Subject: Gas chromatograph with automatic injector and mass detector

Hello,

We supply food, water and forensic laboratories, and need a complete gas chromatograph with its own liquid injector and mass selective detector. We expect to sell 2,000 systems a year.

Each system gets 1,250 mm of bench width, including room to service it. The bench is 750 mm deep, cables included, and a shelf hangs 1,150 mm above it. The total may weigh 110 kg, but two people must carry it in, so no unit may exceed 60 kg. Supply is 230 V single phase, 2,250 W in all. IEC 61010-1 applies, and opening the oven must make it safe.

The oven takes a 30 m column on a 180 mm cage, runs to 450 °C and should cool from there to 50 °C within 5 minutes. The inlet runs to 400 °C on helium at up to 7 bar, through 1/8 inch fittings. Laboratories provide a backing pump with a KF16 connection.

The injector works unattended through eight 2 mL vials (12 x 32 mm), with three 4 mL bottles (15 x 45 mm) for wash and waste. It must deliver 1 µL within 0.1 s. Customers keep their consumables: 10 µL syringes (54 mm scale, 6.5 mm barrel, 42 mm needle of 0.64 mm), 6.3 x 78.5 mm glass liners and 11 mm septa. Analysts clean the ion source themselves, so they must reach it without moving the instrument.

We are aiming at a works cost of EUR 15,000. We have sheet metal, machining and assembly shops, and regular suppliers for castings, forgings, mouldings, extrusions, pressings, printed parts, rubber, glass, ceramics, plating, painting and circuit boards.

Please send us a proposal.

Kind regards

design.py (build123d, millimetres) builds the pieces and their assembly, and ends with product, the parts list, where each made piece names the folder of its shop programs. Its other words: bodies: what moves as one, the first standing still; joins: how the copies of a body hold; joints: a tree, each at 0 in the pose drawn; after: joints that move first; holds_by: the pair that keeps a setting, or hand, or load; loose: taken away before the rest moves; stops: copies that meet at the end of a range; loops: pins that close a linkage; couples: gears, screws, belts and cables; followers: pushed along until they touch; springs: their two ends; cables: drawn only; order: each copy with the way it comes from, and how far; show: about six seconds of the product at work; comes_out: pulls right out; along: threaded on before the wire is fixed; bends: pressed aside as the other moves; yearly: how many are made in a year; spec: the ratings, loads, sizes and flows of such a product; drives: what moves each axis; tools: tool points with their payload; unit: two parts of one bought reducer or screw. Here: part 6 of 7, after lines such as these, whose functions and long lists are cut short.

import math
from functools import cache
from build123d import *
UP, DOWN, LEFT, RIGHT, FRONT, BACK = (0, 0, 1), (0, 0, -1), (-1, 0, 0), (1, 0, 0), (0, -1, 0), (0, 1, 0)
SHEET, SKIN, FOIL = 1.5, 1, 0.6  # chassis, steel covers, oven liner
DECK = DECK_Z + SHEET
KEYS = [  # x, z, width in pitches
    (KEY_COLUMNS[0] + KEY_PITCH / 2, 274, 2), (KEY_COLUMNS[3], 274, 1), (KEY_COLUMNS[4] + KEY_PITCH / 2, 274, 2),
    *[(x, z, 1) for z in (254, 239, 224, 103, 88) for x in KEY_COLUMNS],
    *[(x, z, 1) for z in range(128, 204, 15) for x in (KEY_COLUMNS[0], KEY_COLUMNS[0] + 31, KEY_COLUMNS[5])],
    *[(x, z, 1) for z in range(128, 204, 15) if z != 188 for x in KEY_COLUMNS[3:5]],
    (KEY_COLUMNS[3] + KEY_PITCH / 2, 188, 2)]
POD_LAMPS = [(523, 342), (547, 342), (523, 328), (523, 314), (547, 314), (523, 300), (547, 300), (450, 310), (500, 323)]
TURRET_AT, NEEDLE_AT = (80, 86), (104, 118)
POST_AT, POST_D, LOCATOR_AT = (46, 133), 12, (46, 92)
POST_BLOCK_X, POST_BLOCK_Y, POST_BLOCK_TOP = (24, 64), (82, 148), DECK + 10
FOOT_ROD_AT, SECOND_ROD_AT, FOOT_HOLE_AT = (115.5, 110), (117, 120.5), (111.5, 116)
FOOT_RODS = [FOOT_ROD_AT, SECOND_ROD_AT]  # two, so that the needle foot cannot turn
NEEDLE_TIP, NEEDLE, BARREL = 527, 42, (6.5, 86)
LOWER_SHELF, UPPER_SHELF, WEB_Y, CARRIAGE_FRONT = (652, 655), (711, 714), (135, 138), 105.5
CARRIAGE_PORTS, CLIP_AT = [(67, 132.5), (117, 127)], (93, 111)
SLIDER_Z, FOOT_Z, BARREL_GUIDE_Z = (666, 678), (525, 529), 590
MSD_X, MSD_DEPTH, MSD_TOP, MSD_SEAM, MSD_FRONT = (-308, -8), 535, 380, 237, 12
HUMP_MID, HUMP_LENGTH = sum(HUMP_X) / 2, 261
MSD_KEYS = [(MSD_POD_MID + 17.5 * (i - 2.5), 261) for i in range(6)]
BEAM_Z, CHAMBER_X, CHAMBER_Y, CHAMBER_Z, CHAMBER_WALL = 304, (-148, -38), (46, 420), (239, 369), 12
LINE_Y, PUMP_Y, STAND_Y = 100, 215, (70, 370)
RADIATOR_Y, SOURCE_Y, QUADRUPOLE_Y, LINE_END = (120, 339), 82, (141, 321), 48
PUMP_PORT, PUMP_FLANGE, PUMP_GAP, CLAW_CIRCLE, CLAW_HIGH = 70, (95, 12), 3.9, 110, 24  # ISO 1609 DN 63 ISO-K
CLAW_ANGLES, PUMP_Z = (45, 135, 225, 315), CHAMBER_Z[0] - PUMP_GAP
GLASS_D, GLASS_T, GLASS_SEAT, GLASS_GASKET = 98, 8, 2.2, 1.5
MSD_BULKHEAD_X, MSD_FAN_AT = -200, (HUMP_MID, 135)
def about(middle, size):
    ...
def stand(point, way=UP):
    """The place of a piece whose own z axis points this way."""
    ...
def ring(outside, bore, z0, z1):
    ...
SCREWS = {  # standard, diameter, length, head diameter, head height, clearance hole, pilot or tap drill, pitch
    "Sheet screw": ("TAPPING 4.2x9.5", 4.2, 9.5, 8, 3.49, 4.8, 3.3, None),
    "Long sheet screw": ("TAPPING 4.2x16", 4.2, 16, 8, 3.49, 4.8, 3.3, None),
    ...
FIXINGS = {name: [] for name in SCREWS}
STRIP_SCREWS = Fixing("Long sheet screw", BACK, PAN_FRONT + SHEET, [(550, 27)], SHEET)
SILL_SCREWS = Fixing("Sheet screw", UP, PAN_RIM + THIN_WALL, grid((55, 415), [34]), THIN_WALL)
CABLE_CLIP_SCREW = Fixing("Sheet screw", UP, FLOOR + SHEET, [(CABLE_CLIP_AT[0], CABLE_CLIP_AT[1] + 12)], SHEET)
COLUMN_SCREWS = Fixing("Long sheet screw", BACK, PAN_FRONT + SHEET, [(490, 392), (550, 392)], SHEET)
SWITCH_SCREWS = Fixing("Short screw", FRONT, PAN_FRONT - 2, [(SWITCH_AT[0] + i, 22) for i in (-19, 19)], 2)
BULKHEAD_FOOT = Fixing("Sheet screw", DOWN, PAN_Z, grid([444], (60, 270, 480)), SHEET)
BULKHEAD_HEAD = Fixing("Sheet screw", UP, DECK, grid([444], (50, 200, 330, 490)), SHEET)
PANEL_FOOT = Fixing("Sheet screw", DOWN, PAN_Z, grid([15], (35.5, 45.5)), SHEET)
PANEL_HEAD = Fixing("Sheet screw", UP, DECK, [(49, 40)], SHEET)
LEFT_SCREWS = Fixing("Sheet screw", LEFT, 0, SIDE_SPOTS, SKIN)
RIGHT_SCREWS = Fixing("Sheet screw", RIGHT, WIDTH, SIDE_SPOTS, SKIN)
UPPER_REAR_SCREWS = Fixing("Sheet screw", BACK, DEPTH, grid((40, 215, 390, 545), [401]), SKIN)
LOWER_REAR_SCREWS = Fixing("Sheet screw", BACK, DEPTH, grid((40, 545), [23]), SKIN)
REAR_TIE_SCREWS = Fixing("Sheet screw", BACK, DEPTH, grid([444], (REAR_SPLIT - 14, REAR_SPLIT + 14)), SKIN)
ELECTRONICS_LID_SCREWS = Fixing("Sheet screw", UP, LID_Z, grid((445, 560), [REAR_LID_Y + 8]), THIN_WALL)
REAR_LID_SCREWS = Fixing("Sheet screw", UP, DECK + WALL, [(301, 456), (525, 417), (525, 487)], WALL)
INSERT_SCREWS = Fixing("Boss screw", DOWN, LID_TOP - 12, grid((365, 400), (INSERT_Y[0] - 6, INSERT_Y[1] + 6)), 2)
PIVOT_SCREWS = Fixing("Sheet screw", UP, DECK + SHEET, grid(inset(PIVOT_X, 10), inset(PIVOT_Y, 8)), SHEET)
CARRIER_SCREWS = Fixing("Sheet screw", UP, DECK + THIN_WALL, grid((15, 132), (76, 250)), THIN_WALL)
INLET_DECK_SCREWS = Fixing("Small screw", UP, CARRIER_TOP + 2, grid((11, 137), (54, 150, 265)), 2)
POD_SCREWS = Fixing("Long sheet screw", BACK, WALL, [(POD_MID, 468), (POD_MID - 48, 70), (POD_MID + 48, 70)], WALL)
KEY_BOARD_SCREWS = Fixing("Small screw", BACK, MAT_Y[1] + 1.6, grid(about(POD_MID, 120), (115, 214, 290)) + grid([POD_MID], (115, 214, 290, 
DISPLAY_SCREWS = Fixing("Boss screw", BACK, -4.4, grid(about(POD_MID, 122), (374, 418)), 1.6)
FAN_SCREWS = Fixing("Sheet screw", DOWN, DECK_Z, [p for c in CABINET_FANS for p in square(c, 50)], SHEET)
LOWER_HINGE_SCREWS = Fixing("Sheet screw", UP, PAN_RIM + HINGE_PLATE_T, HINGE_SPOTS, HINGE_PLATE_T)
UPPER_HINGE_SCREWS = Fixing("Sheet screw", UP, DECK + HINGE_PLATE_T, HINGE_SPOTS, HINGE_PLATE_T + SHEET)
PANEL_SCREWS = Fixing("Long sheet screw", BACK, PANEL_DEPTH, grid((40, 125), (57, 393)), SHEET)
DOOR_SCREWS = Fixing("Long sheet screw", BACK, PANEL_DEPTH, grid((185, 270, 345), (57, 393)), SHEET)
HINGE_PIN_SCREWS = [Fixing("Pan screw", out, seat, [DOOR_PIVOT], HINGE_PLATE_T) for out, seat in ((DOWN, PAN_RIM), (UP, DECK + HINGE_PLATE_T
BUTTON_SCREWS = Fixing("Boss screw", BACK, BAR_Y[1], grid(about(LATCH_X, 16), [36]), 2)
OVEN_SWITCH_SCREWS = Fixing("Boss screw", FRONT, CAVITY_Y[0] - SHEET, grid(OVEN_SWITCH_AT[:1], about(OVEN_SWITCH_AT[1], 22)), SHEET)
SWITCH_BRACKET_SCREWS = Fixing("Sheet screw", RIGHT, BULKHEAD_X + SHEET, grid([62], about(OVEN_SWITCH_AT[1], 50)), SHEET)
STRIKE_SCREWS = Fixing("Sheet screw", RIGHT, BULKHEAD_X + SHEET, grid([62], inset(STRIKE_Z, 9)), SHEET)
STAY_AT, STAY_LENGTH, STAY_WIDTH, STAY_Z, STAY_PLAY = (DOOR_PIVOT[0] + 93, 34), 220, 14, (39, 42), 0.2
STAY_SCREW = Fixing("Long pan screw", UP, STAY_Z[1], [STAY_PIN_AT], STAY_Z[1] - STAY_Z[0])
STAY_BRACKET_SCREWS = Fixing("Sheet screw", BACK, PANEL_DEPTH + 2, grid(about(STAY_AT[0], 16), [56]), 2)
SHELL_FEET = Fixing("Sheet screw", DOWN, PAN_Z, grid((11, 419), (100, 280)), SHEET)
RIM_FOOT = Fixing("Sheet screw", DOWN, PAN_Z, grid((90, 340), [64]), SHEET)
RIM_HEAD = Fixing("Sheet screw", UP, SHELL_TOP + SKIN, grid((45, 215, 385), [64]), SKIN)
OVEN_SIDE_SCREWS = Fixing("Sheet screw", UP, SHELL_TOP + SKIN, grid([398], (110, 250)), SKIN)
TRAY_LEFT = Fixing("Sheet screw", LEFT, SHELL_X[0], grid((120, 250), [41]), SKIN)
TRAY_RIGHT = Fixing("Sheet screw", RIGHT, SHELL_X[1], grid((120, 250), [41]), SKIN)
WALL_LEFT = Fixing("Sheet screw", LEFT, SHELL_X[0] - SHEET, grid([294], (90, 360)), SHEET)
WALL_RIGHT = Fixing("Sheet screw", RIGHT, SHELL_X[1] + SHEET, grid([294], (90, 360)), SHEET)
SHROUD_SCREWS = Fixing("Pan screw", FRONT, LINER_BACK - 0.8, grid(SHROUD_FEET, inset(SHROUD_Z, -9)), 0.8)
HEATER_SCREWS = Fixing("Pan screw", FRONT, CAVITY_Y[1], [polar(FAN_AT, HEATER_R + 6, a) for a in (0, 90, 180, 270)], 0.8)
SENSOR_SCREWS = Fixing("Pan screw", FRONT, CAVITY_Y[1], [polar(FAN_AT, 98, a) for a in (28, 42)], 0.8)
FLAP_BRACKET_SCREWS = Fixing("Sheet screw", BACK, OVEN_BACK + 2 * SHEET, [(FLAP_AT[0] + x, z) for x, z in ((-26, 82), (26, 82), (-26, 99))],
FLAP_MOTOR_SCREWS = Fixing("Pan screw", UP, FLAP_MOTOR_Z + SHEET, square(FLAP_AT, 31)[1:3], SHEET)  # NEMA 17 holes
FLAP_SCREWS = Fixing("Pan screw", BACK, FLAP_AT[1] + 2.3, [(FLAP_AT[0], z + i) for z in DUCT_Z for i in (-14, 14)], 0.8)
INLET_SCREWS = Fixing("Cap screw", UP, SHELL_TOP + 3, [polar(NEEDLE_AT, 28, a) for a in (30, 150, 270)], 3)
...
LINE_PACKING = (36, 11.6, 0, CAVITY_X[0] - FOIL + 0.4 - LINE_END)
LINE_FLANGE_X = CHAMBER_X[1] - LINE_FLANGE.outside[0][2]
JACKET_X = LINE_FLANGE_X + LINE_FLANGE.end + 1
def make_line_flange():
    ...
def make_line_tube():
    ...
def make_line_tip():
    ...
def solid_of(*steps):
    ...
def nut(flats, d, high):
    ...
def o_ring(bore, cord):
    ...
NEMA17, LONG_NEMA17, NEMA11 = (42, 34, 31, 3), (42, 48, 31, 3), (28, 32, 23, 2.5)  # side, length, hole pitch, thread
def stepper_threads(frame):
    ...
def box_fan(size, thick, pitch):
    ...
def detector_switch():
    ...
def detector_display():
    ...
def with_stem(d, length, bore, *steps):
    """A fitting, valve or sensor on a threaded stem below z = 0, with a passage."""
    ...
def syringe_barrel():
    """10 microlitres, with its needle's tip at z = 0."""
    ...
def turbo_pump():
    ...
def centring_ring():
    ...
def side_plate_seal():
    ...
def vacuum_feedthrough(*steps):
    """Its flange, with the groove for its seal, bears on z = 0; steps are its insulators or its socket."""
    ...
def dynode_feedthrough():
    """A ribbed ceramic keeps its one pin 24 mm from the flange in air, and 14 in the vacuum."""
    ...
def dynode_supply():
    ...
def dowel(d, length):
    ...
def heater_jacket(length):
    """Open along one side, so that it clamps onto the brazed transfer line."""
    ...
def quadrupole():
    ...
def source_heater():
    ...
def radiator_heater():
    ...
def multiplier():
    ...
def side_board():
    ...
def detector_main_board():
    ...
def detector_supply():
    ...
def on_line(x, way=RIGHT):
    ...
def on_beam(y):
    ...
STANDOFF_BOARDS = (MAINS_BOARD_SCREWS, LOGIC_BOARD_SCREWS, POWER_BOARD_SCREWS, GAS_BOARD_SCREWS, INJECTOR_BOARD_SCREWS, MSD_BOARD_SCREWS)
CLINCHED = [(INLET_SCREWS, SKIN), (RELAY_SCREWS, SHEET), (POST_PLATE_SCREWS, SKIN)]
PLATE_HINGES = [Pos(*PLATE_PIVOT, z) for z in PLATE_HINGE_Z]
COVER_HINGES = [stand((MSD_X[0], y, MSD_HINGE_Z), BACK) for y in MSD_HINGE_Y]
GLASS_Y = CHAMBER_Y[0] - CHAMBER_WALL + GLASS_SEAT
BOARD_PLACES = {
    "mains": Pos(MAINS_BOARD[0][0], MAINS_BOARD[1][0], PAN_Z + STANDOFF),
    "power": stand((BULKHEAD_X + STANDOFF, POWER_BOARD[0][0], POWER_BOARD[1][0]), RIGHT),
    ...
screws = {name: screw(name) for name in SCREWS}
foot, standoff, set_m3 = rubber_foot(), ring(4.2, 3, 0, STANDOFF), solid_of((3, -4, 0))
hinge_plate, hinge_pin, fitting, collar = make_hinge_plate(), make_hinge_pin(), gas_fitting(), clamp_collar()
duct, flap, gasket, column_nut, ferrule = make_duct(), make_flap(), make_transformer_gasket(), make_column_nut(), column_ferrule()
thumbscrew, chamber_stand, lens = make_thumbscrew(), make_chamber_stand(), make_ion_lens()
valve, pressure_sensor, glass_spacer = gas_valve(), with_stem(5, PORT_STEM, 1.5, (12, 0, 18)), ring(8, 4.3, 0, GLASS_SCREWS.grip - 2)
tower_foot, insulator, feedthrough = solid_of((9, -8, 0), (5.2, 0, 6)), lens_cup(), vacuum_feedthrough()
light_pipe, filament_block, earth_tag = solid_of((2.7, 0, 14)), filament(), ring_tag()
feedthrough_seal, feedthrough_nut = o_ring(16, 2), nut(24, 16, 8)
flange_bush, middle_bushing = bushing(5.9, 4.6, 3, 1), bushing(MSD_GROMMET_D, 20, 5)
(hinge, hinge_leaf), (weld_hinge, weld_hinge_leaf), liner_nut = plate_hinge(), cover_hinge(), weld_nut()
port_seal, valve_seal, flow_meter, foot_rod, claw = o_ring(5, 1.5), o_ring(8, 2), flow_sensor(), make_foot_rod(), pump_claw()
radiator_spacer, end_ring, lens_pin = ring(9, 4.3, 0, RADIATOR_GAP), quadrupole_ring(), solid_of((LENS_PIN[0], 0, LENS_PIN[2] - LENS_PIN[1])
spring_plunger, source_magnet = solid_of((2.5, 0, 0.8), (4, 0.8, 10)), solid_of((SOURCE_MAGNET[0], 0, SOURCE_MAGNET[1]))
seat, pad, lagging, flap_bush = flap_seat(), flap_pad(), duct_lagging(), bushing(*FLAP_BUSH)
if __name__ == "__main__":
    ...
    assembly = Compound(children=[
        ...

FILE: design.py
        Pos(*NEEDLE_AT, NEEDLE_TIP) * syringe_barrel(),  # Syringe barrel-1
        Pos(*NEEDLE_AT) * solid_of((0.85, NEEDLE_TIP + NEEDLE + 10, BUTTON_Z[0]), (BUTTON_D, *BUTTON_Z)),  # Syringe plunger-1
        stand((NEEDLE_AT[0], NEEDLE_AT[1] - BUTTON_D / 2, sum(BUTTON_Z) / 2), FRONT) * thumbscrew,  # Thumbscrew-1
        Pos(*CLIP_AT, LOWER_SHELF[0]) * thumbscrew,  # Thumbscrew-2
        Pos(*CLIP_AT, LOWER_SHELF[1]) * ring(7, 3.2, 0, 2),  # Clip spacer-1
        Pos(0, 0, LOWER_SHELF[1] + 2) * make_syringe_clip(),  # Syringe clip-1
        make_needle_foot(),  # Needle foot-1
        *[Pos(*p, FOOT_Z[0]) * foot_rod for p in FOOT_RODS],  # Foot rod
        Pos(*FOOT_ROD_AT, FOOT_Z[1]) * make_foot_spring(),  # Foot spring-1
        make_plinth(),  # Plinth-1
        detector_switch(),  # Detector switch-1
        make_switch_cover(),  # Switch cover-1
        make_detector_floor(),  # Detector floor-1
        make_detector_front_frame(),  # Detector front frame-1
        make_detector_rear_panel(),  # Detector rear panel-1
        make_detector_rail(),  # Detector rail-1
        make_detector_bulkhead(),  # Detector bulkhead-1
        *[stand((MSD_BULKHEAD_X + SHEET, *p), RIGHT) * middle_bushing for p in MSD_GROMMETS],  # Detector bushing
        make_lower_front(),  # Lower front-1
        make_upper_front(),  # Upper front-1
        make_detector_window(),  # Detector window-1
        make_detector_pod(),  # Detector pod-1
        make_detector_keys(),  # Detector keys-1
        detector_display(),  # Detector display-1
        make_detector_side(),  # Detector side-1
        make_detector_top(),  # Detector top-1
        *[place * weld_hinge for place in COVER_HINGES],  # Cover hinge
        *[place * weld_hinge_leaf for place in COVER_HINGES],  # Cover hinge leaf
        make_detector_right_side(),  # Detector right side-1
        Pos(0, HUMP_STARTS[0], 0) * make_valve_cover(),  # Valve cover-1
        Pos(0, HUMP_STARTS[1], 0) * make_analyser_cover(),  # Analyser cover-1
        stand((MSD_FAN_AT[0], MSD_FRONT + SHEET, MSD_FAN_AT[1]), BACK) * box_fan(92, 25, 82.5),  # Detector fan-1
        detector_main_board(),  # Detector main board-1
        detector_supply(),  # Detector supply-1
        dynode_supply(),  # Dynode supply-1
        *[Pos(0, y, 0) * chamber_stand for y in STAND_Y],  # Chamber stand
        make_stand_brace(),  # Stand brace-1
        make_vacuum_chamber(),  # Vacuum chamber-1
        make_front_end_plate(),  # Front end plate-1
        make_rear_end_plate(),  # Rear end plate-1
        on_beam(GLASS_Y + SEAL_GROOVE[1] / 2) * o_ring(2 * VIEW_SEAL_R - 3, 3),  # Glass seal-1
        on_beam(GLASS_Y) * solid_of((GLASS_D, -GLASS_T, 0)),  # View glass-1
        on_beam(GLASS_SCREWS.seat + 2) * make_glass_gasket(),  # Glass gasket-1
        make_glass_frame(),  # Glass frame-1
        *[stand(p, FRONT) * glass_spacer for p in GLASS_SCREWS.points(GLASS_SCREWS.grip)],  # Glass spacer
        Pos(HUMP_MID, PUMP_Y, PUMP_Z) * turbo_pump(),  # Turbo pump-1
        Pos(HUMP_MID, PUMP_Y, PUMP_Z) * centring_ring(),  # Centring ring-1
        Pos(HUMP_MID, PUMP_Y, PUMP_Z + PUMP_GAP / 2) * o_ring(73, 5),  # Pump seal-1
        *[Pos(HUMP_MID, PUMP_Y, CHAMBER_Z[0]) * Rot(0, 0, a) * claw for a in CLAW_ANGLES],  # Pump claw
        *[Pos(*p, CHAMBER_Z[1] - VALVE_SEAT[1] / 2) * valve_seal for p in VALVE_PORTS],  # Valve seal
        Pos(*VALVE_PORTS[0], CHAMBER_Z[1]) * with_stem(8, 10, 3, (18, 0, 10), (24, 10, 20)),  # Vent valve-1
        Pos(*VALVE_PORTS[1], CHAMBER_Z[1]) * with_stem(8, 10, 1.5, (18, 0, 6), (22, 6, 28)),  # Calibration valve-1
        make_side_plate(),  # Side plate-1
        side_plate_seal(),  # Side plate seal-1
        stand((CHAMBER_X[0] - PLATE_DOWEL[1] / 2, *PLATE_DOWEL_AT), RIGHT) * dowel(*PLATE_DOWEL),  # Plate dowel-1
        *[place * hinge for place in PLATE_HINGES],  # Plate hinge
        *[place * hinge_leaf for place in PLATE_HINGES],  # Plate hinge leaf
        *[stand(p, RIGHT) * feedthrough for p in FEEDTHROUGHS[:2]],  # Feedthrough
        stand(FEEDTHROUGHS[2], RIGHT) * feedthrough,  # RF feedthrough-1
        stand(HORN_PORT, RIGHT) * feedthrough,  # Horn feedthrough-1
        stand(SIGNAL_PORT, RIGHT) * vacuum_feedthrough((9.6, -SIGNAL_SOCKET, -4)),  # Signal feedthrough-1
        stand(DYNODE_PORT, RIGHT) * dynode_feedthrough(),  # Dynode feedthrough-1
        *[stand(p, RIGHT) * Pos(0, 0, -0.8) * feedthrough_seal for p in FEEDTHROUGHS],  # Feedthrough seal
        *[stand(p, RIGHT) * Pos(0, 0, CHAMBER_WALL) * feedthrough_nut for p in FEEDTHROUGHS],  # Feedthrough nut
        side_board(),  # Side board-1
        make_radiator(),  # Radiator-1
        *[stand(p, RIGHT) * radiator_spacer for p in RADIATOR_SCREWS.points(RADIATOR_SCREWS.grip)],  # Radiator spacer
        radiator_heater(),  # Radiator heater-1
        make_magnet_yoke(),  # Magnet yoke-1
        *[stand((HUMP_MID, LINE_Y, z), way) * source_magnet for z, way in zip(about(BEAM_Z, YOKE_GAP), (UP, DOWN))],  # Source magnet
        on_beam(SOURCE_Y) * make_source_body(),  # Source body-1
        on_beam(SOURCE_Y) * source_heater(),  # Source heater-1
        on_beam(SOURCE_Y) * solid_of((3, -8, 0.3), (5.9, 0.3, 6), (13, 6, 8)),  # Repeller-1
        on_beam(SOURCE_Y) * ring(9, 3.2, -2, 0),  # Repeller washer-1
        on_beam(SOURCE_Y - 4.4) * nut(5.5, 3, 2.4),  # Repeller nut-1
        *[on_beam(y) * lens for y in LENS_Y],  # Ion lens
        *[on_beam(y + ION_LENS.end - LENS_PITCH) * insulator for y in LENS_Y],  # Lens insulator
        *[stand((HUMP_MID + LENS_PIN[1], y + ION_LENS.end / 2, BEAM_Z), RIGHT) * lens_pin for y in LENS_Y],  # Lens pin
        *[Pos(HUMP_MID, TOP_FILAMENT_SCREW.spots[0][1], BEAM_Z) * Rot(0, turn, 0) * filament_block for turn in (0, 180)],  # Filament
        on_beam(QUADRUPOLE_Y[0]) * quadrupole(),  # Quadrupole-1
        *[on_beam(y) * end_ring for y in (QUADRUPOLE_Y[0] - 6, QUADRUPOLE_Y[1])],  # Quadrupole ring
        *[Pos(HUMP_MID, y, BEAM_Z + 15) * spring_plunger for y in PLUNGER_Y],  # Spring plunger
        on_beam(RADIATOR_Y[1] - 12) * multiplier(),  # Multiplier-1
        *[Pos(HUMP_MID, y, BEAM_Z + 19) * set_m3 for y in RADIATOR_SET_Y],  # Set screw
        on_line(LINE_FLANGE_X) * make_line_flange(),  # Line flange-1
        on_line(CHAMBER_X[1] - LINE_SEAT[1] / 2) * o_ring(16, 2),  # Line seal-1
        on_line(LINE_TUBE[0]) * make_line_tube(),  # Line tube-1
        on_line(JACKET_X) * heater_jacket(LINE_END - JACKET_X),  # Line heater-1
        on_line(LINE_END) * make_line_tip(),  # Line tip-1
        on_line(LINE_END) * ring(*LINE_PACKING),  # Line packing-1

        *[place * screws["Sheet screw"] for place in FIXINGS["Sheet screw"]],  # Sheet screw
        *[place * screws["Long sheet screw"] for place in FIXINGS["Long sheet screw"]],  # Long sheet screw
        *[place * screws["Small screw"] for place in FIXINGS["Small screw"]],  # Small screw
        *[place * screws["Boss screw"] for place in FIXINGS["Boss screw"]],  # Boss screw
        *[place * screws["Short screw"] for place in FIXINGS["Short screw"]],  # Short screw
        *[place * screws["Motor screw"] for place in FIXINGS["Motor screw"]],  # Motor screw
        *[place * screws["Pan screw"] for place in FIXINGS["Pan screw"]],  # Pan screw
        *[place * screws["Long pan screw"] for place in FIXINGS["Long pan screw"]],  # Long pan screw
        *[place * screws["Large pan screw"] for place in FIXINGS["Large pan screw"]],  # Large pan screw
        *[place * screws["Cap screw"] for place in FIXINGS["Cap screw"]],  # Cap screw
        *[place * screws["Long cap screw"] for place in FIXINGS["Long cap screw"]],  # Long cap screw
        *[place * screws["Hinge screw"] for place in FIXINGS["Hinge screw"]],  # Hinge screw
        *[place * screws["Block screw"] for place in FIXINGS["Block screw"]],  # Block screw
        *[place * screws["Radiator screw"] for place in FIXINGS["Radiator screw"]],  # Radiator screw
        *[place * screws["Claw screw"] for place in FIXINGS["Claw screw"]],  # Claw screw
        *[place * screws["Knurled screw"] for place in FIXINGS["Knurled screw"]],  # Knurled screw
    ])


# ---------------------------------------------------------------- The product
PALE, PAINT, DARK, ZINC, STAINLESS = "#d8d9dc plastic", "#d8d9dc paint", "#2c2d31 plastic", "zinc steel", "stainless steel"
PLASTIC, GALVANISED, STEEL, SS304, SS303 = "PC-ABS V0", "galvanised steel DX51D", "steel DC01", "stainless steel 304", "stainless steel 303"
ALUMINIUM, PROFILE, SOFT_ALUMINIUM = "aluminium 6061-T6", "aluminium 6063-T6", "aluminium 5052-H32"


def made(material, finish, *names, **more):
    return {n: {"folder": n.lower().replace(" ", "_"), "material": material, "finish": finish, **more} for n in names}


def bought(what, finish=None, grams=None, **more):
    return {"bought": what, **({"finish": finish} if finish else {}), **({"grams": grams} if grams else {}), **more}


def thread(male, d, pitch, start, end):
    return {"male": male, "d": d, "pitch": pitch, "from": start, "to": end}


def stem(d, pitch, length):
    return [thread(True, d, pitch, [0, 0, 0], [0, 0, -length])]


def copies(name, *numbers):
    return [f"{name}-{n}" for n in numbers]


def each(name, count):
    return copies(name, *range(1, count + 1))


def ones(*names):
    return [n if n[0] == "@" or n.rpartition("-")[2].isdigit() else f"{n}-1" for n in names]


def put(names, way=None, travel=60, **more):
    step = {"put": ones(*([names] if isinstance(names, str) else names)), **more}
    return {**step, "from": way, "travel": travel} if way else step


def screws_of(*fixings):
    return [name for f in fixings for name in f.names]


def drive(*fixings):
    return [put(f.names, f.out, f.length + 2) for f in fixings]


def into_oven(names):
    """Through the oven's mouth and up to the roof."""
    return put(names, path=[[0, 0, -100], [0, -260, 0]])


def group(name, *steps):
    return {"group": name, "steps": flatten(steps)}


def flatten(steps):
    return [s for step in steps for s in (step if isinstance(step, list) else [step])]


def standoff_names(fixing):
    first = sum(len(f.spots) for f in STANDOFF_BOARDS[:STANDOFF_BOARDS.index(fixing)])
    return copies("Standoff", *range(first + 1, first + len(fixing.spots) + 1))


def board_on(fixing, name):
    return [put(standoff_names(fixing), fixing.inward, 12), put(name, fixing.out, 40), *drive(fixing)]


def earthed(n):
    """A unit's protective earth, on a stud of its own."""
    return [put(f"Stud-{3 + n}", DOWN, 15), *(put(name, UP, 15) for name in (f"Earth tag-{n}", f"Washer-{6 + n}", f"Lock nut-{3 + n}"))]


FIBRE = {"finish": "#f1eee6 felt", "material": "ceramic fibre"}
QUILT = {**FIBRE, "material": "ceramic felt"}
FLAP_MOTOR = "NEMA 17 stepper motor 24 V 0.8 A 0.25 N m"
LIFT_MOTOR = "NEMA 17 stepper motor 48 long, 24 V 1.2 A 0.45 N m, with spring-applied brake 24 V 5 W 0.2 N m"  # without current it holds 31 N; the carriage weighs 3.1
PLATE_HINGE, COVER_HINGE = "machined corner hinge 36 mm, leaves 4 thick, pin 6, with a stop at 90 degrees", "weld-on butt hinge 30 mm"
TURRET_MOTOR, PLUNGER_MOTOR = "NEMA 11 stepper motor 24 V 0.67 A 0.06 N m", "NEMA 11 lead screw stepper 24 V 0.67 A, 5 x 2 screw with nut and encoder"
FAN_MOTOR, SYRINGE = "induction motor 230 V 90 W 2800 rpm with high-temperature ball bearings", "microlitre syringe 10 uL with 42 mm needle"
OVEN_SWITCH, TOWER_SWITCH = "interlock switch 250 V 3 A with long plunger, travel 5", "door switch 5 V with plunger, travel 5"
PIECES = {
    **made(PLASTIC, PALE, "Bezel", "Keypad pod", "Fixed panel", "Oven door", "Top cover", "Electronics lid", "Pneumatics lid", "Tower shell",
           "Tower door", "Plinth", "Lower front", "Upper front", "Detector pod", "Valve cover", "Analyser cover"),
    **made(PLASTIC, "#c4c5c9 plastic", "Cover insert"),
    **made(PLASTIC, DARK, "Latch button"),
    **made("PBT-GF30 V0", DARK, "Inlet deck", "Inlet carrier"),
    **made("PBT-GF30 V0", PALE, "Tower base"),
    **made("PBT-GF30", "#9a9ea4 plastic", "Turret"),
    **made("PC", "#17181b plastic", "Display window"),
    **made("PC", "#26282d clear", "Tower window", "Detector window"),
    **made("silicone", "#8d9096 rubber", "Key mat"),
    **made("silicone", "#c4c5c9 rubber", "Detector keys"),
    **made("rubber NBR", "black rubber", "Transformer gasket", "Glass gasket"),
    **made(STEEL, PAINT, "Left cover", "Right cover", "Upper rear cover", "Lower rear cover", "Detector side", "Detector top",
           "Detector right side"),
    **made(STEEL, "#2c2d31 paint", "Board bracket"),
    **made(GALVANISED, ZINC, "Base pan", "Bulkhead", "Top deck", "Panel frame", "Left pivot bracket", "Right pivot bracket", "Door frame",
           "Hinge plate", "Oven shell", "Oven side", "Oven tray", "Flap bracket", "Transformer plate", "Head bracket", "Turret shelf",
           "Detector floor", "Detector front frame", "Detector rear panel", "Detector rail", "Detector bulkhead", "Chamber stand",
           "Switch bracket", "Stand brace", "Switch cover", "Stay bracket", "Door stay"),
    **made(STEEL, "nickel", "Magnet yoke"),
    **made("copper", "nickel", "Line tube"),
    **made(SS304, STAINLESS, "Latch bar", "Latch strike", "Oven rim", "Oven liner", "Oven roof", "Oven floor", "Oven rear wall", "Intake hood", "Shroud",
           "Impeller", "Duct", "Flap", "Flap shaft", "Column hanger", "Inlet flange", "Inlet washer", "Syringe clip", "Foot rod", "Glass frame",
           "Barrel guide", "Transformer sleeve"),
    **made("mild steel S235", ZINC, "Post block", "Post plate"),
    **made("stainless steel 316", STAINLESS, "Inlet body", "Top insert", "Reducing nut", "Source body", "Ion lens", "Line flange", "Line tip"),
    **made("stainless steel 316", "gold", "Gold seal"),
    **made(SS303, STAINLESS, "Hinge pin", "Stay pin", "Fan hub", "Insert nut", "Retaining nut", "Mounting post", "Turret shaft", "Thumbscrew"),
    **made("stainless spring steel 301", STAINLESS, "Latch spring", "Foot spring"),
    **made("brass C360", "brass", "Column nut", "Turret pinion", "Turret wheel"),
    **made(ALUMINIUM, "aluminium", "Flap coupling", "Heater block", "Septum nut", "Gas manifold", "Bearing housing", "Bearing spacer", "Shaft spacer",
           "Vacuum chamber", "Front end plate", "Rear end plate", "Side plate"),
    **made(PROFILE, "aluminium", "Spine", "Carriage", "Radiator"),
    **made(SOFT_ALUMINIUM, "aluminium", "Pneumatics shield", "Syringe shelf", "Motor shelf", "Needle foot"),
    **made("aluminium 3003-H14", "aluminium", "Inlet cup"),
    **made("acetal (POM)", "white plastic", "Plunger slider", "Guide shoe"),
    **made("FR4", "green plastic", "Mains board", "Power board", "Logic board", "Pneumatics board", "Key board", "Injector board"),
    **{name: bought(sizes[0]) for name, sizes in SCREWS.items()},
    **{name: bought(SCREWS[name][0], STAINLESS, material=SS304) for name in ("Pan screw", "Radiator screw")},  # they also sit in the oven and the vacuum
    "Knurled screw": bought(SCREWS["Knurled screw"][0], STAINLESS, 10, threads=stem(4, 0.7, 18)),
    "Set screw": bought("ISO4026 M3x4"),  # with thread lock, like every screw on a piece that moves, outside the oven
    "Flap stop screw": bought("ISO4026 M3x20"),
    "Fan set screw": bought("ISO4026 M4x5", STAINLESS, material=SS304),
    "Foot": bought("FOOT 20x8"),
    "Standoff": bought("STANDOFF M3x8"),
    "Stud": bought("STUD M4x12"),
    "Washer": bought("ISO7089 M4"),
    "Plate shim": bought("ISO7093 M4"),
    "Lock nut": bought("all-metal lock nut DIN 980 V M4", ZINC, 0.9, material=STEEL,  # the fan's studs stand in the oven's hot rear wall
                       threads=[thread(False, 4, 0.7, [0, 0, 0], [0, 0, 4.2])]),
    "Rivet": bought("RIVET 3x3.8", STAINLESS, material=SS304),
    "Clinch nut": bought("CLINCH M4"),
    "Weld nut": bought("hexagon weld nut DIN 929 M3", STAINLESS, 0.8, material=SS304, threads=[thread(False, 3, 0.5, [0, 0, -0.55], [0, 0, 3])]),
    "Transformer bolt": bought("ISO4017 M8x90"),
    "Transformer nut": bought("ISO7040 M8"),
    "Feedthrough nut": bought("ISO4035 M16x1.5", STAINLESS, material=SS304),
    "Repeller nut": bought("ISO4032 M3", STAINLESS, material=SS304),
    "Turret washer": bought("large washer 3.2 x 12 x 1", "zinc steel", 0.8),
    "Cover pin": bought("slotted headless shoulder screw DIN 927 M4 x 3", "steel", 1, threads=stem(4, 0.7, 6)),
    "Stay pivot": bought("slotted pan head shoulder screw DIN 923 M4 x 2.5", "steel", 2, threads=stem(4, 0.7, 5)),
    "Tower pin": bought("grooved pin ISO 8740 2.5 x 6", "steel", 0.2),
    "Locating pin": bought("ISO2338 6x36"),
    "Guide pin": bought("ISO2338 4x60"),
    "Insert pin": bought("ISO2338 1x4", STAINLESS, material=SS304),
    "Lens pin": bought("ISO2338 1.5x20", STAINLESS, material=SS304),
    "Magnet": bought("MAGNET 6x3"),
    "Bearing inner ring": bought("BEARING 686"),
    "Bearing outer ring": bought("BEARING 686"),
    "Liner seal": bought("soft graphite ring 6.3 x 9.9 for inlet liners, 1.5 thick before it is pressed", "black", 0.1),  # rubber is good to 325 C only
    "Line seal": bought("ORING 16x2", material="rubber FKM"),
    "Valve seal": bought("ORING 8x2", material="rubber FKM"),
    "Port seal": bought("ORING 5x1.5", material="rubber FKM"),
    "Glass seal": bought("ORING 85x3", material="rubber FKM"),
    "Pump seal": bought("ORING 73x5", material="rubber FKM"),
    "Feedthrough seal": bought("ORING 16x2", material="rubber FKM"),
    "Side plate seal": bought("O-ring 255 x 3", "black rubber", 11, material="rubber FKM"),
    "Mains switch": bought("push-push mains switch 250 V 16 A, two poles", PALE, 25),
    "Detector switch": bought("push-push mains switch 250 V 6 A, two poles", PALE, 20),
    "Oven door switch": bought(OVEN_SWITCH, DARK, 11),
    "Oven switch plunger": bought(OVEN_SWITCH, DARK, 1),
    "Tower door switch": bought(TOWER_SWITCH, DARK, 6),
    "Tower switch plunger": bought(TOWER_SWITCH, DARK, 0.3),
    "Solid-state relay": bought("dual solid-state relay 230 V 2 x 25 A for a panel, control 4 to 15 V", DARK, 100),
    "Mains inlet": bought("IEC C20 mains inlet 250 V 16 A with filter", DARK, 60),
    "Signal socket": bought("D-sub 9 panel socket", ZINC, 10, threads=[thread(False, 3, 0.5, [x, 0, 0], [x, 0, -6]) for x in about(0, 25)]),
    "Network socket": bought("RJ45 panel socket", ZINC, 12, threads=[thread(False, 3, 0.5, [x, 0, 0], [x, 0, -6]) for x in about(0, 25)]),
    "Foreline port": bought("KF16 panel feedthrough with a plate 56 x 3, KF16 at both ends", STAINLESS, 110),
    "Earth tag": bought("ring terminal M4 for protective earth", "brass", 0.3),
    "Cable bushing": bought("snap bushing for a 36 mm hole", DARK, 3, material="PA6"),
    "Small bushing": bought("snap bushing for a 14 mm hole", DARK, 0.7, material="PA6"),
    "Detector bushing": bought("snap bushing for a 24 mm hole", DARK, 1.2, material="PA6"),
    "Slot grommet": bought("oval grommet for a slot 60 x 20", "black rubber", 2.5, material="rubber"),
    "Lead-through": bought("ceramic lead-through 10 x 7 x 60", "white ceramic", 7),
    "Flange bush": bought("ceramic collar bush 6 x 4.6 x 3, with high-temperature cement", "white ceramic", 0.2),
    "Cord grip": bought("cord grip bushing for 6 mm cable, for a 10.5 mm hole", DARK, 0.6, material="PA6"),
    "Mains cord grip": bought("strain-relief bushing for 6 mm cable, for a 14 mm hole", DARK, 1.2, material="PA6"),
    "Cable clip": bought("screw-down cord grip, P-clip for 8 mm cable", DARK, 1, material="PA6"),
    "Glass spacer": bought("spacer 4.3 x 8 x 7", STAINLESS, 2),
    "Status lamps": bought("indicator bar with six 3 mm LEDs", DARK, 9),
    "Key pill": bought("conductive carbon pill 5 x 0.5, under 100 ohm", "black rubber", 0.012, material="silicone"),
    "Light pipe": bought("ribbed press-fit light pipe for a 2.6 mm hole, 14 long", "clear", 0.1, material="PC"),
    "Display": bought("fluorescent display module 4 x 20, 5 V 2 W", DARK, 90),
    "Detector display": bought("display module 2 x 20 with key contacts, 5 V", "#1d2a26 plastic", 60),
    "Door pad": bought("microporous quilt faced with ceramic felt, 30 mm, in glass cloth, with a sewn bead", grams=710, **QUILT),
    "Floor insulation": bought("ceramic fibre board 33 mm, cut to size", grams=500, **FIBRE),
    "Roof insulation": bought("ceramic fibre board 38 mm, cut for the roof", grams=560, **FIBRE),
    "Left insulation": bought("ceramic fibre board 38 mm, cut for the left wall", grams=660, **FIBRE),
    "Right insulation": bought("ceramic fibre board 38 mm, cut for the right wall", grams=670, **FIBRE),
    "Rear insulation": bought("ceramic fibre board 38 mm, cut for the rear wall", grams=1100, **FIBRE),
    "Flap seat": bought("ceramic felt half shell 88 x 80 x 40 in glass cloth, with high-temperature cement", grams=7, **QUILT),
    "Flap pad": bought("ceramic felt disc 74 x 8 in glass cloth, with high-temperature cement", grams=7, **QUILT),
    "Duct lagging": bought("ceramic felt pipe sleeve 88 x 114 in glass cloth, cut to 63", grams=36, **QUILT),
    "Flap bush": bought("graphite collar bush 6 x 9 x 12, with high-temperature cement", "black", 1),
    "Line packing": bought("ceramic felt ring 36 x 12 in glass cloth, 15 thick before it is pressed", grams=3, **QUILT),
    "Cup insulation": bought("ceramic fibre ring 42 x 21", grams=2, **FIBRE),
    "Oven heater": bought("open-coil ring heater 230 V 1600 W on ceramic posts, with thermal cut-out", "#6f6a66 steel", 260, threads=HEATER_SCREWS.threads(7)),
    "Oven sensor": bought("Pt100 sensor with clamp plate", STAINLESS, 12, threads=SENSOR_SCREWS.threads(4)),
    "Inlet heater": bought("cartridge heater 6.5 x 34, 40 V 100 W", STAINLESS, 7),
    "Inlet cut-out": bought("ceramic thermal cut-out 240 C 250 V 10 A, reset by hand, M4 stud", "white ceramic", 5, threads=stem(4, 0.7, 2.8)),
    "Inlet sensor": bought("Pt100 sensor 3.2 x 25", STAINLESS, 2),
    "Fan stator": bought(FAN_MOTOR, "dark grey paint", 2300),
    "Fan rotor": bought(FAN_MOTOR, "steel", 600),
    "Flap stator": bought(FLAP_MOTOR, "blackened steel", 190, threads=stepper_threads(NEMA17)),
    "Flap rotor": bought(FLAP_MOTOR, "steel", 45),
    "Lift stator": bought(LIFT_MOTOR, "blackened steel", 430, threads=stepper_threads(NEMA17)),
    "Lift rotor": bought(LIFT_MOTOR, "steel", 70),
    "Turret stator": bought(TURRET_MOTOR, "blackened steel", 90, threads=stepper_threads(NEMA11)),
    "Turret rotor": bought(TURRET_MOTOR, "steel", 22),
    "Plunger stator": bought(PLUNGER_MOTOR, "blackened steel", 105, threads=stepper_threads(NEMA11)),
    "Lead screw": bought(PLUNGER_MOTOR, "steel", 28),
    "Lead nut": bought(PLUNGER_MOTOR, "brass", 3),
    "Column": bought("fused silica capillary column 30 m x 0.25 mm on a 180 mm cage", "copper", 45),
    "Glass liner": bought("inlet liner 6.3 x 78.5", "clear", 3, material="glass"),
    "Septum": bought("septum 11 mm", "#b5482e rubber", 0.4, material="silicone"),
    "Ferrule": bought("conical graphite ferrule for 0.25 mm column", "black", 0.1),
    "Gas valve": bought("proportional gas valve 24 V 2 W, M5, with banjo port", STAINLESS, 35, threads=stem(5, 0.8, PORT_STEM)),
    "Pressure sensor": bought("pressure sensor 0 to 1000 kPa, 3.3 V, M5", STAINLESS, 12, threads=stem(5, 0.8, PORT_STEM)),
    **{f"{name} flow sensor": bought(f"mass flow sensor 0 to {most} mL/min, 10 bar, 3.3 V, for 1/16 inch tube", STAINLESS, 30,
                                     threads=[thread(False, 3, 0.5, [0, y, 0], [0, y, 6]) for y in about(0, 14)])
       for name, most in (("Total", 1250), ("Purge", 30))},
    "Gas fitting": bought("compression fitting 1/8 inch, M8x1, with seal and the ferrule for its tube", "brass", 14, threads=stem(8, 1, 8)),
    "Vent trap": bought("split vent trap with filter cartridge", "brass", 50),
    "Cabinet fan": bought("fan 60 x 15, 24 V 2 W", DARK, 45),
    "Detector fan": bought("fan 92 x 25, 24 V 4 W", DARK, 110),
    "Transformer": bought("toroidal transformer 230 V to 30 V and 17 V, 800 VA, with thermal fuse and an NTC in its primary lead", "#b98a4a plastic", 8600),
    "Tower foot": bought("push-in rubber foot 9 x 8", "black rubber", 1, material="rubber"),
    "Home sensor": bought("reflective optical sensor 5 V", DARK, 1),
    "Sample vial": bought("vial 12 x 32, 2 mL", "clear", 2.5, material="glass"),
    "Sample cap": bought("crimp cap with slit septum 11 mm", "#2d4fa8 plastic", 0.3),
    "Wash bottle": bought("vial 15 x 45, 4 mL", "clear", 5, material="glass"),
    "Bottle cap": bought("diffusion cap 13 mm", DARK, 0.6),
    "Lift pulley": bought("toothed pulley GT2, 20 teeth, bore 5", "aluminium", 6, threads=[thread(False, 3, 0.5, [8, 0, -3.5], [2.5, 0, -3.5])]),
    "Idler": bought("idler pulley for GT2 belt, bore 6, with bearing", "aluminium", 4),
    "Idler screw": bought("shoulder screw 6 x 10, M5", "steel", 5, threads=stem(5, 0.8, 7)),
    "Belt": bought("toothed belt GT2 660 x 6", "black rubber", 6, material="rubber"),
    "Guide rod": bought("hardened and ground rod 8 h6 x 408, tapped M4", "steel", 160, threads=[thread(False, 4, 0.7, [0, 0, 408], [0, 0, 398])]),
    "Bush": bought("polymer plain bearing 8 x 10 x 10", "#d9c88a plastic", 0.5),
    "Carriage stop": bought("rubber buffer ring 8 x 13 x 7", "black rubber", 0.7, material="rubber"),
    "Stop collar": bought("clamp collar 8 x 16 x 9", "aluminium", 4),
    "Belt key": bought("toothed clamp strip for GT2 belt 6 x 2, cut to 56", "aluminium", 2),
    "Plunger stop": bought("rubber buffer ring 4 x 7 x 6", "black rubber", 0.2, material="rubber"),
    "Clip spacer": bought("spacer 3.2 x 7 x 2", STAINLESS, 0.5),
    "Syringe barrel": bought(SYRINGE, "clear", 8, material="glass"),
    "Syringe plunger": bought(SYRINGE, STAINLESS, 1.3),
    "View glass": bought("toughened glass disc 98 x 8", "clear", 150, material="glass"),
    "Turbo pump": bought("turbomolecular pump 70 L/s, DN 63 ISO-K, 24 V 80 W, with drive", "aluminium", 3800),
    "Centring ring": bought("centring ring DN 63 ISO-K", "aluminium", 12),
    "Pump claw": bought("claw clamp DN 63 ISO-K for a base plate, M8", ZINC, 48),
    "Vent valve": bought("vent valve with knob, M8", STAINLESS, 40, threads=stem(8, 1.25, 10)),
    "Calibration valve": bought("calibration valve 24 V 3 W with vial, M8", STAINLESS, 70, threads=stem(8, 1.25, 10)),
    "Plate hinge": bought(PLATE_HINGE, STAINLESS, 65),
    "Plate hinge leaf": bought(PLATE_HINGE, STAINLESS, 28),
    "Plate dowel": bought("ISO2338 6x18", STAINLESS, material=SS304),
    "Cover hinge": bought(COVER_HINGE, PAINT, 5, material=STEEL),
    "Cover hinge leaf": bought(COVER_HINGE, PAINT, 5, material=STEEL),
    **{name: bought(f"vacuum feedthrough M16x1.5, {pins}", STAINLESS, 30, threads=[thread(True, 16, 1.5, [0, 0, 4], [0, 0, 22])])
       for name, pins in (("Feedthrough", "12 pins for 500 V 5 A"), ("RF feedthrough", "2 pins for 3 kV"), ("Horn feedthrough", "1 pin for 5 kV"),
                          ("Signal feedthrough", "coaxial, BNC"), ("Dynode feedthrough", "1 pin for 15 kV in a ribbed ceramic"))},
    "Dynode supply": bought("potted high-voltage module 24 V to -10 kV 0.1 mA, with screened lead and boot", "aluminium", 140,
                            threads=DYNODE_SUPPLY_SCREWS.threads(8)),
    "Side board": bought("quadrupole driver board 24 V with coils and a potted 3 kV supply for the multiplier", "green plastic", 1100),
    "Detector main board": bought("detector main board 24 V with network port and remote start", "green plastic", 1300),
    "Detector supply": bought("power supply 230 V to 24 V and 40 V, 450 W, fused, with transformer", ZINC, 6200, threads=SUPPLY_SCREWS.threads(9)),
    "Repeller": bought("repeller on ceramic insulator, M3", STAINLESS, 4, threads=stem(3, 0.5, 8)),
    "Repeller washer": bought("ceramic washer 3.2 x 9 x 2", "white ceramic", 0.4),
    "Lens insulator": bought("ceramic lens insulator 22 x 8.5 with lug", "white ceramic", 5),
    "Quadrupole ring": bought("ceramic collar ring 30 x 16 x 6", "white ceramic", 7),
    "Radiator spacer": bought("ceramic spacer 4.3 x 9 x 12", "white ceramic", 1.6),
    "Spring plunger": bought("spring plunger M4 with ceramic ball, 8 N", STAINLESS, 0.6, threads=[thread(True, 4, 0.7, [0, 0, 0.8], [0, 0, 10])]),
    "Source magnet": bought("samarium-cobalt disc magnet 12 x 6", STAINLESS, 5.7),
    "Source heater": bought("ceramic ring heater 40 V 40 W for vacuum, with Pt100 and thermal cut-out", "white ceramic", 6),
    "Radiator heater": bought("ceramic plate heater 40 V 40 W for vacuum, with Pt100 and thermal cut-out", "white ceramic", 8),
    "Filament": bought("filament on ceramic holder, 3 V 4 A", "white ceramic", 6),
    "Quadrupole": bought("gold-coated quartz quadrupole 30 x 180 with pumping windows", "gold", 190),
    "Multiplier": bought("electron multiplier with high-energy dynode", STAINLESS, 260),
    "Line heater": bought("clamp-on heater jacket 40 V 70 W with Pt100, thermal cut-out and insulation", "aluminium", 75),
}

for name, threads in {
    "Inlet body": INLET_BODY.threads(), "Top insert": TOP_INSERT.threads(), "Insert nut": INSERT_NUT.threads(), "Septum nut": SEPTUM_NUT.threads(),
    "Retaining nut": RETAINING_NUT.threads(), "Reducing nut": REDUCING_NUT.threads(), "Column nut": COLUMN_NUT.threads(),
    "Line tip": LINE_TIP.threads(), "Mounting post": MOUNTING_POST.threads(), "Thumbscrew": THUMBSCREW.threads(),
    "Syringe shelf": [thread(False, 3, 0.5, [*CLIP_AT, LOWER_SHELF[1]], [*CLIP_AT, LOWER_SHELF[0]]), *BARREL_GUIDE_SCREWS.threads(3)],
    "Needle foot": [thread(False, 3, 0.5, *([*p, z] for z in FOOT_Z)) for p in FOOT_RODS],
    "Foot rod": [thread(True, 3, 0.5, [0, 0, 0], [0, 0, FOOT_Z[1] - FOOT_Z[0]])],
    "Door stay": [thread(False, 4, 0.7, *([*STAY_AT, z] for z in STAY_Z))],
    "Post block": [thread(False, 8, 1, [*POST_AT, POST_BLOCK_TOP], [*POST_AT, DECK])],
    "Plunger slider": [thread(False, 3, 0.5, *([NEEDLE_AT[0], y, sum(BUTTON_Z) / 2] for y in (SLIDER_PLAN[0][1], NEEDLE_AT[1] - BUTTON_D / 2)))],
}.items():
    PIECES[name]["threads"] = threads

DOOR_STANDOFFS = copies("Standoff", *(sum(len(f.spots) for f in STANDOFF_BOARDS) + i for i in (1, 2)))
SHELL_NUTS = copies("Clinch nut", 1, 2, 3, 6, 7, 8)
KEY_PILLS, DETECTOR_PILLS = (each("Key pill", len(KEYS) + len(MSD_KEYS))[part] for part in (slice(len(KEYS)), slice(len(KEYS), None)))
PLATE_SCREW_JOINTS, PLATE_SCREW_TURN = ("front plate screw", "rear plate screw"), 9 * 360
FEEDTHROUGH_NAMES = each("Feedthrough", 2) + ones("RF feedthrough", "Horn feedthrough", "Signal feedthrough", "Dynode feedthrough")
BODIES = {
    "frame": ["Base pan-1"],
    "door": ones("Oven door", "Fixed panel", "Door frame", "Door pad", "Latch spring", "Stay bracket") + DOOR_STANDOFFS
    + screws_of(DOOR_SCREWS, PANEL_SCREWS, STAY_BRACKET_SCREWS),
    "stay": ones("Door stay", "Stay pin", "Stay pivot") + STAY_SCREW.names,
    "oven switch": ["Oven switch plunger-1"],
    "tower switch": ["Tower switch plunger-1"],
    "latch": ones("Latch bar", "Latch button") + BUTTON_SCREWS.names,
    "top cover": ones("Top cover", "Cover insert") + INSERT_SCREWS.names,
    "fan": ones("Fan rotor", "Fan hub", "Impeller", "Fan set screw") + each("Rivet", 3),
    "flaps": ones("Flap rotor", "Flap coupling", "Flap shaft", "Flap stop screw", "Set screw") + each("Flap", 2) + each("Flap pad", 2)
    + FLAP_SCREWS.names,
    "tower door": ones("Tower door", "Tower window", "Magnet") + each("Tower pin", 2),
    "turret": ones("Turret", "Turret shaft", "Shaft spacer", "Turret wheel", "Set screw-2", "Turret washer") + TURRET_SCREW.names + each("Bearing inner ring", 2)
    + each("Sample vial", 4) + each("Sample cap", 4) + each("Wash bottle", 3) + each("Bottle cap", 3),
    "turret rotor": ones("Turret rotor", "Turret pinion", "Set screw-3"),
    "lift rotor": ones("Lift rotor", "Lift pulley", "Set screw-4"),
    "idler": ["Idler-1"],
    "carriage": ones("Carriage", "Syringe shelf", "Motor shelf", "Guide pin", "Plunger stop", "Plunger stator", "Syringe barrel", "Syringe clip",
                     "Clip spacer", "Thumbscrew-2", "Belt key", "Guide shoe", "Barrel guide") + each("Bush", 2)
    + screws_of(LOWER_SHELF_SCREWS, UPPER_SHELF_SCREWS, PLUNGER_MOTOR_SCREWS, BARREL_GUIDE_SCREWS),
    "lead screw": ["Lead screw-1"],
    "plunger": ones("Plunger slider", "Lead nut", "Syringe plunger", "Thumbscrew-1") + LEAD_NUT_SCREWS.names,
    "needle foot": ones("Needle foot", "Foot spring") + each("Foot rod", 2),
    "valve cover": ["Valve cover-1"],
    "detector top": ["Detector top-1", *each("Cover hinge leaf", 2)],
    "analyser": ones("Side plate", "Side plate seal", "Side board", "Radiator", "Radiator heater", "Magnet yoke", "Source body",
                     "Source heater", "Repeller", "Repeller washer", "Repeller nut", "Quadrupole", "Multiplier", "Set screw-5", "Set screw-6")
    + [copy for name in ("Plate hinge leaf", "Source magnet", "Filament", "Quadrupole ring", "Spring plunger") for copy in each(name, 2)]
    + [copy for name in ("Ion lens", "Lens insulator", "Lens pin") for copy in each(name, 3)]
    + FEEDTHROUGH_NAMES + each("Feedthrough seal", len(FEEDTHROUGHS)) + each("Feedthrough nut", len(FEEDTHROUGHS))
    + each("Radiator spacer", 4) + screws_of(RADIATOR_SCREWS, RADIATOR_HEATER_SCREWS, SOURCE_HEATER_SCREWS, YOKE_SCREWS, TOP_FILAMENT_SCREW,
                                             LOW_FILAMENT_SCREW, SIDE_HINGE_SCREWS, SIDE_BOARD_SCREWS),
    **{body: [name] for body, name in zip(PLATE_SCREW_JOINTS, SIDE_PLATE_SCREWS.names)},
}


def joined(how, first, *others):
    return [[name, ones(other)[0], how] for name in (ones(first) if isinstance(first, str) else first) for other in others]


JOINS = flatten([
    joined("glue", each("Foot", 4), "Base pan"), joined("glue", copies("Foot", 5, 6, 7, 8), "Plinth"),  # self-adhesive
    joined("glue", "Display window", "Keypad pod"), joined("glue", "Detector window", "Upper front"), joined("glue", "Tower window", "Tower door"),
    joined("overmould", ["Key mat-1"], *KEY_PILLS), joined("overmould", ["Detector keys-1"], *DETECTOR_PILLS),
    joined("glue", "Door pad", "Door frame"), joined("glue", "Magnet", "Tower door"),
    joined("press", each("Light pipe", len(POD_LAMPS)), "Keypad pod"), joined("glue", "Glass gasket", "Glass frame"),
    joined("press", each("Cable bushing", 3), "Bulkhead"),
    joined("press", "Small bushing", "Oven rim"), joined("snap", "Mains cord grip", "Detector floor"),
    joined("press", each("Detector bushing", 2), "Detector bulkhead"), joined("snap", "Cord grip", "Turret shelf"), joined("snap", "Slot grommet", "Top deck"),
    joined("glue", each("Lead-through", 2), "Oven rear wall"), joined("glue", each("Flange bush", 2), "Inlet flange"),  # ceramic cement
    *[joined("glue", copies("Flap seat", i, i + 2) + copies("Flap bush", i, i + 2), f"Duct-{i}") + joined("glue", f"Flap pad-{i}", f"Flap-{i}")
      + joined("press", f"Duct lagging-{i}", f"Duct-{i}") for i in (1, 2)],
    joined("press", each("Tower pin", 2), "Tower door"), joined("press", "Locating pin", "Post block"),
    joined("press", "Plate dowel", "Vacuum chamber"),
    joined("weld", "Oven liner", "Oven roof", "Oven floor", "Oven rim"),  # spot welds
    joined("weld", "Intake hood", "Oven liner"),  # TIG tacks
    joined("weld", each("Duct", 2), "Oven rear wall"), joined("weld", "Vacuum chamber", "Front end plate", "Rear end plate"),  # TIG
    joined("weld", each("Weld nut", 4), "Oven liner"), joined("weld", copies("Weld nut", 5, 6, 7, 8), "Oven roof"),  # projection welds
    joined("weld", each("Cover hinge", 2), "Detector side"), joined("weld", each("Cover hinge leaf", 2), "Detector top"),  # spot welds
    *[joined("weld", f"Lens pin-{i}", f"Ion lens-{i}") for i in (1, 2, 3)],  # laser tacks
    joined("magnet", each("Source magnet", 2), "Magnet yoke"),
    joined("braze", "Line tube", "Line flange", "Line tip"), joined("braze", "Insert pin", "Top insert"),
    joined("braze", "Inlet flange", "Inlet body"), joined("clamp", "Line heater", "Line tube"), joined("press", "Line packing", "Line tip"),
    joined("press", each("Stud", 3), "Oven rear wall"), joined("press", "Stud-4", "Base pan"), joined("press", "Stud-5", "Detector floor"),
    joined("press", SHELL_NUTS, "Oven shell"), joined("press", copies("Clinch nut", 4, 5), "Base pan"),
    joined("press", "Clinch nut-9", "Left pivot bracket"),
    joined("press", "Clinch nut-10", "Right pivot bracket"), joined("press", DOOR_STANDOFFS, "Door frame"),
    *[joined("press", standoff_names(f), sheet) for f, sheet in zip(STANDOFF_BOARDS, ("Base pan", "Bulkhead", "Bulkhead", "Top deck", "Board bracket", "Detector bulkhead"))],
    joined("rests", "Column", "Column hanger"), joined("rests", ones("Inlet heater", "Inlet sensor"), "Heater block"),
    joined("press", each("Tower foot", 3), "Tower base"), joined("rests", each("Tower foot", 3), "Inlet deck"),
    joined("press", each("Carriage stop", 2), "Guide rod"), joined("clamp", each("Stop collar", 2), "Guide rod"),
    joined("press", each("Bush", 2), "Carriage"), joined("press", "Guide pin", "Syringe shelf"), joined("press", "Plunger stop", "Guide pin"),
    joined("rests", each("Sample vial", 4) + each("Wash bottle", 3), "Turret"),
    *[joined("crimp", f"Sample cap-{i}", f"Sample vial-{i}") for i in range(1, 5)],
    *[joined("press", f"Bottle cap-{i}", f"Wash bottle-{i}") for i in range(1, 4)],
])

ORDER = flatten([
    put("Base pan"), put(each("Foot", 4), DOWN, 10),
    group("lower hinge", put("Hinge plate-1"), put("Hinge pin-1", UP, 10), drive(HINGE_PIN_SCREWS[0])), put("@lower hinge", UP, 20),
    drive(LOWER_HINGE_SCREWS), put("Panel frame", BACK, 30), drive(PANEL_FOOT),
    earthed(1), put(copies("Clinch nut", 4, 5), DOWN, 10), put("Solid-state relay", UP), drive(RELAY_SCREWS), board_on(MAINS_BOARD_SCREWS, "Mains board"),
    put("Transformer gasket-1", UP), put("Transformer", UP), put("Transformer sleeve", UP, 80), put("Transformer gasket-2", UP), put("Transformer plate", UP),
    put("Transformer bolt", DOWN, 100), put("Transformer nut", UP, 30),
    group("pod", put("Keypad pod"), put("Display window", FRONT), put(each("Light pipe", len(POD_LAMPS)), FRONT, 20),
          put("Display", BACK), drive(DISPLAY_SCREWS), group("keys", put("Key mat"), put(KEY_PILLS, BACK, 3)), put("@keys", BACK),
          put("Key board", BACK), drive(KEY_BOARD_SCREWS), put("Bezel", BACK), drive(POD_SCREWS)),
    group("oven",
          put("Oven liner"), put(each("Weld nut", 4), BACK, 5), put("Intake hood", FRONT, 230),
          group("roof", put("Oven roof"), put(copies("Weld nut", 5, 6, 7, 8), UP, 5)), put("@roof", UP),
          put("Oven floor", DOWN), put("Floor insulation", DOWN), put("Roof insulation", UP),
          put("Left insulation", LEFT), put("Right insulation", RIGHT), put("Oven tray", DOWN),
          group("shell", put("Oven shell"), put(SHELL_NUTS, DOWN, 10)), put("@shell", UP, 420), put("Oven side", RIGHT),
          put("Oven rim", FRONT), put("Small bushing", FRONT, 12), drive(OVEN_SIDE_SCREWS, RIM_HEAD, TRAY_LEFT, TRAY_RIGHT), put("Rear insulation", BACK),
          group("rear wall", put("Oven rear wall"), put(each("Duct", 2), BACK), put(each("Stud", 3), FRONT, 15)), put("@rear wall", BACK),
          drive(WALL_LEFT, WALL_RIGHT),
          put(each("Washer", 3), BACK, 15), put(["Fan stator", "Fan rotor"], BACK, 90), put(copies("Washer", 4, 5, 6), BACK, 15),
          put(each("Lock nut", 3), BACK, 15),
          group("impeller", put("Impeller"), put("Fan hub", FRONT), put(each("Rivet", 3), FRONT, 10)), put("@impeller", FRONT, 230),
          put("Fan set screw", RIGHT, 8),
          group("shroud", put("Shroud"), put("Oven sensor", BACK), drive(SENSOR_SCREWS), put("Oven heater", BACK), drive(HEATER_SCREWS)),
          put("@shroud", FRONT, 230), drive(SHROUD_SCREWS),
          put("Column hanger", path=[[0, 0, -20], [0, -200, 0]]), into_oven(HANGER_SCREWS.names),
          put(each("Lead-through", 2), BACK, 70), put(each("Flap seat", 2), BACK, 210), put(each("Duct lagging", 2), BACK, 210),
          put(each("Flap bush", 2), UP, 16), put(copies("Flap bush", 3, 4), DOWN, 16),
          group("flap drive", put("Flap bracket"), put(["Flap stator", "Flap rotor"], DOWN, 30), drive(FLAP_MOTOR_SCREWS), put("Flap coupling", UP, 20),
                put("Flap stop screw", BACK, 8)),
          put("@flap drive", BACK, 220), drive(FLAP_BRACKET_SCREWS), put("Flap shaft", UP, 330), put("Set screw-1", BACK, 8), put(each("Flap", 2), BACK, 180),
          drive(FLAP_SCREWS), put(each("Flap pad", 2), BACK, 180), put(copies("Flap seat", 3, 4), BACK, 180)),
    put("@oven", UP, 500), drive(SHELL_FEET, RIM_FOOT),
    put("Mains switch", FRONT), drive(SWITCH_SCREWS), put("Cable clip", UP), drive(CABLE_CLIP_SCREW),  # its cable is fed under the oven from the front
    put("@pod", FRONT), drive(SILL_SCREWS), put(STRIP_SCREWS.names, path=[[0, 50, 0], [0, 0, 480]]),
    put("Plate shim", UP, 10), put("Post plate", UP),
    group("bulkhead", put("Bulkhead"), put(each("Cable bushing", 3), RIGHT, 12), board_on(LOGIC_BOARD_SCREWS, "Logic board"),
          board_on(POWER_BOARD_SCREWS, "Power board")), put("@bulkhead", UP, 500), drive(BULKHEAD_FOOT),
    group("door switch", put("Switch bracket"), put(["Oven door switch", "Oven switch plunger"], BACK), drive(OVEN_SWITCH_SCREWS)),
    put("@door switch", path=[[0, -20, 0], [-20, 0, 0], [0, -60, 0]]), drive(SWITCH_BRACKET_SCREWS),
    put("Latch strike", path=[[0, -21, 0], [-20, 0, 0], [0, -60, 0]]), drive(STRIKE_SCREWS),
    group("deck", put("Top deck"), put("Slot grommet", UP, 10), board_on(GAS_BOARD_SCREWS, "Pneumatics board"), put(each("Cabinet fan", 2), UP),
          drive(FAN_SCREWS),
          put("Gas manifold", UP), drive(MANIFOLD_SCREWS), put(each("Port seal", 5), UP, 5),
          *[put(name, UP, 10) for name in each("Gas valve", 3) + each("Pressure sensor", 2)],
          *[put(name, way, 10) for name, way in zip(each("Gas fitting", 3), (BACK, FRONT, LEFT))],
          put(["Total flow sensor", "Purge flow sensor"], UP), drive(FLOW_SCREWS),
          put("Vent trap", UP), drive(TRAP_SCREWS), put("Pneumatics shield", UP), drive(SHIELD_SCREWS)),
    put("@deck", UP, 110), drive(BULKHEAD_HEAD, PANEL_HEAD, POST_PLATE_SCREWS),
    put(COLUMN_SCREWS.names, path=[[0, 18, 0], [0, 0, -40], [120, 0, 0]]),
    group("inlet", put("Inlet body"), put("Inlet flange", UP, 20), put(each("Flange bush", 2), UP, 10), put("Inlet cut-out", UP, 10),
          group("block", put("Heater block"), put(["Inlet heater", "Inlet sensor"], UP, 40)),
          put("@block", DOWN, 70), put("Retaining nut", DOWN, 25)),
    put("@inlet", UP, 90), drive(INLET_SCREWS), put("Glass liner", UP, 90), put("Liner seal", UP, 10),
    group("insert", put("Top insert"), put("Insert pin", DOWN, 5)), put("@insert", UP, 10), put("Insert nut", UP, 35),
    put("Septum", UP, 10), put("Septum nut", UP, 15),
    group("inlet base", put("Reducing nut"), put("Inlet washer", UP, 15), put("Gold seal", UP, 30)), into_oven("@inlet base"),
    group("cup", put("Inlet cup"), *[put(name, UP, 40) for name in each("Cup insulation", 3)]), into_oven("@cup"), into_oven(CUP_SCREWS.names),
    group("inlet nut", put("Column nut-1"), put("Ferrule-1", UP, 15)), into_oven("@inlet nut"),
    put("Column", path=[[0, 0, 10], [0, -230, 0]]),
    group("lower rear", put("Lower rear cover"), put("Mains inlet-1", BACK), drive(MAINS_INLET_SCREWS)), put("@lower rear", BACK),
    group("upper rear", put("Upper rear cover"), put(each("Signal socket", 3), FRONT, 15), drive(SOCKET_SCREWS)), put("@upper rear", BACK),
    drive(LOWER_REAR_SCREWS, UPPER_REAR_SCREWS, REAR_TIE_SCREWS),
    put("Left cover", LEFT), drive(LEFT_SCREWS), put("Right cover", RIGHT), drive(RIGHT_SCREWS),
    group("detector",
          put("Plinth"), put(copies("Foot", 5, 6, 7, 8), DOWN, 10), put("Detector floor", UP), drive(PLINTH_SCREWS),
          earthed(2),
          put("Detector switch", path=[[0, 12, 0], [0, 0, -40]]), drive(MSD_SWITCH_SCREWS), put("Mains cord grip", UP, 10),
          put("Switch cover", DOWN), drive(SWITCH_COVER_SCREWS),
          group("front frame", put("Detector front frame"), put("Detector fan", BACK), drive(MSD_FAN_SCREWS), put("Detector rail", BACK), drive(RAIL_FRONT),
                put("Lower front", FRONT), drive(LOWER_FRONT_SCREWS),
                group("upper front", put("Detector pod"), group("detector keys", put("Detector keys"), put(DETECTOR_PILLS, BACK, 3)),
                      put("@detector keys", BACK), put("Detector display", BACK), drive(MSD_DISPLAY_SCREWS),
                      put("Upper front", BACK), drive(MSD_POD_SCREWS), put("Detector window", FRONT)), put("@upper front", FRONT), drive(UPPER_FRONT_SCREWS)),
          put("@front frame", UP), group("rear panel", put("Detector rear panel"), put("Mains inlet-2", BACK), drive(MSD_INLET_SCREWS),
                                        put(["Signal socket-4", "Network socket"], FRONT, 15), drive(MSD_SOCKET_SCREWS),
                                        put("Foreline port", BACK), drive(FORELINE_SCREWS)),
          put("@rear panel", BACK),
          drive(FRAME_FOOT, RAIL_BACK),
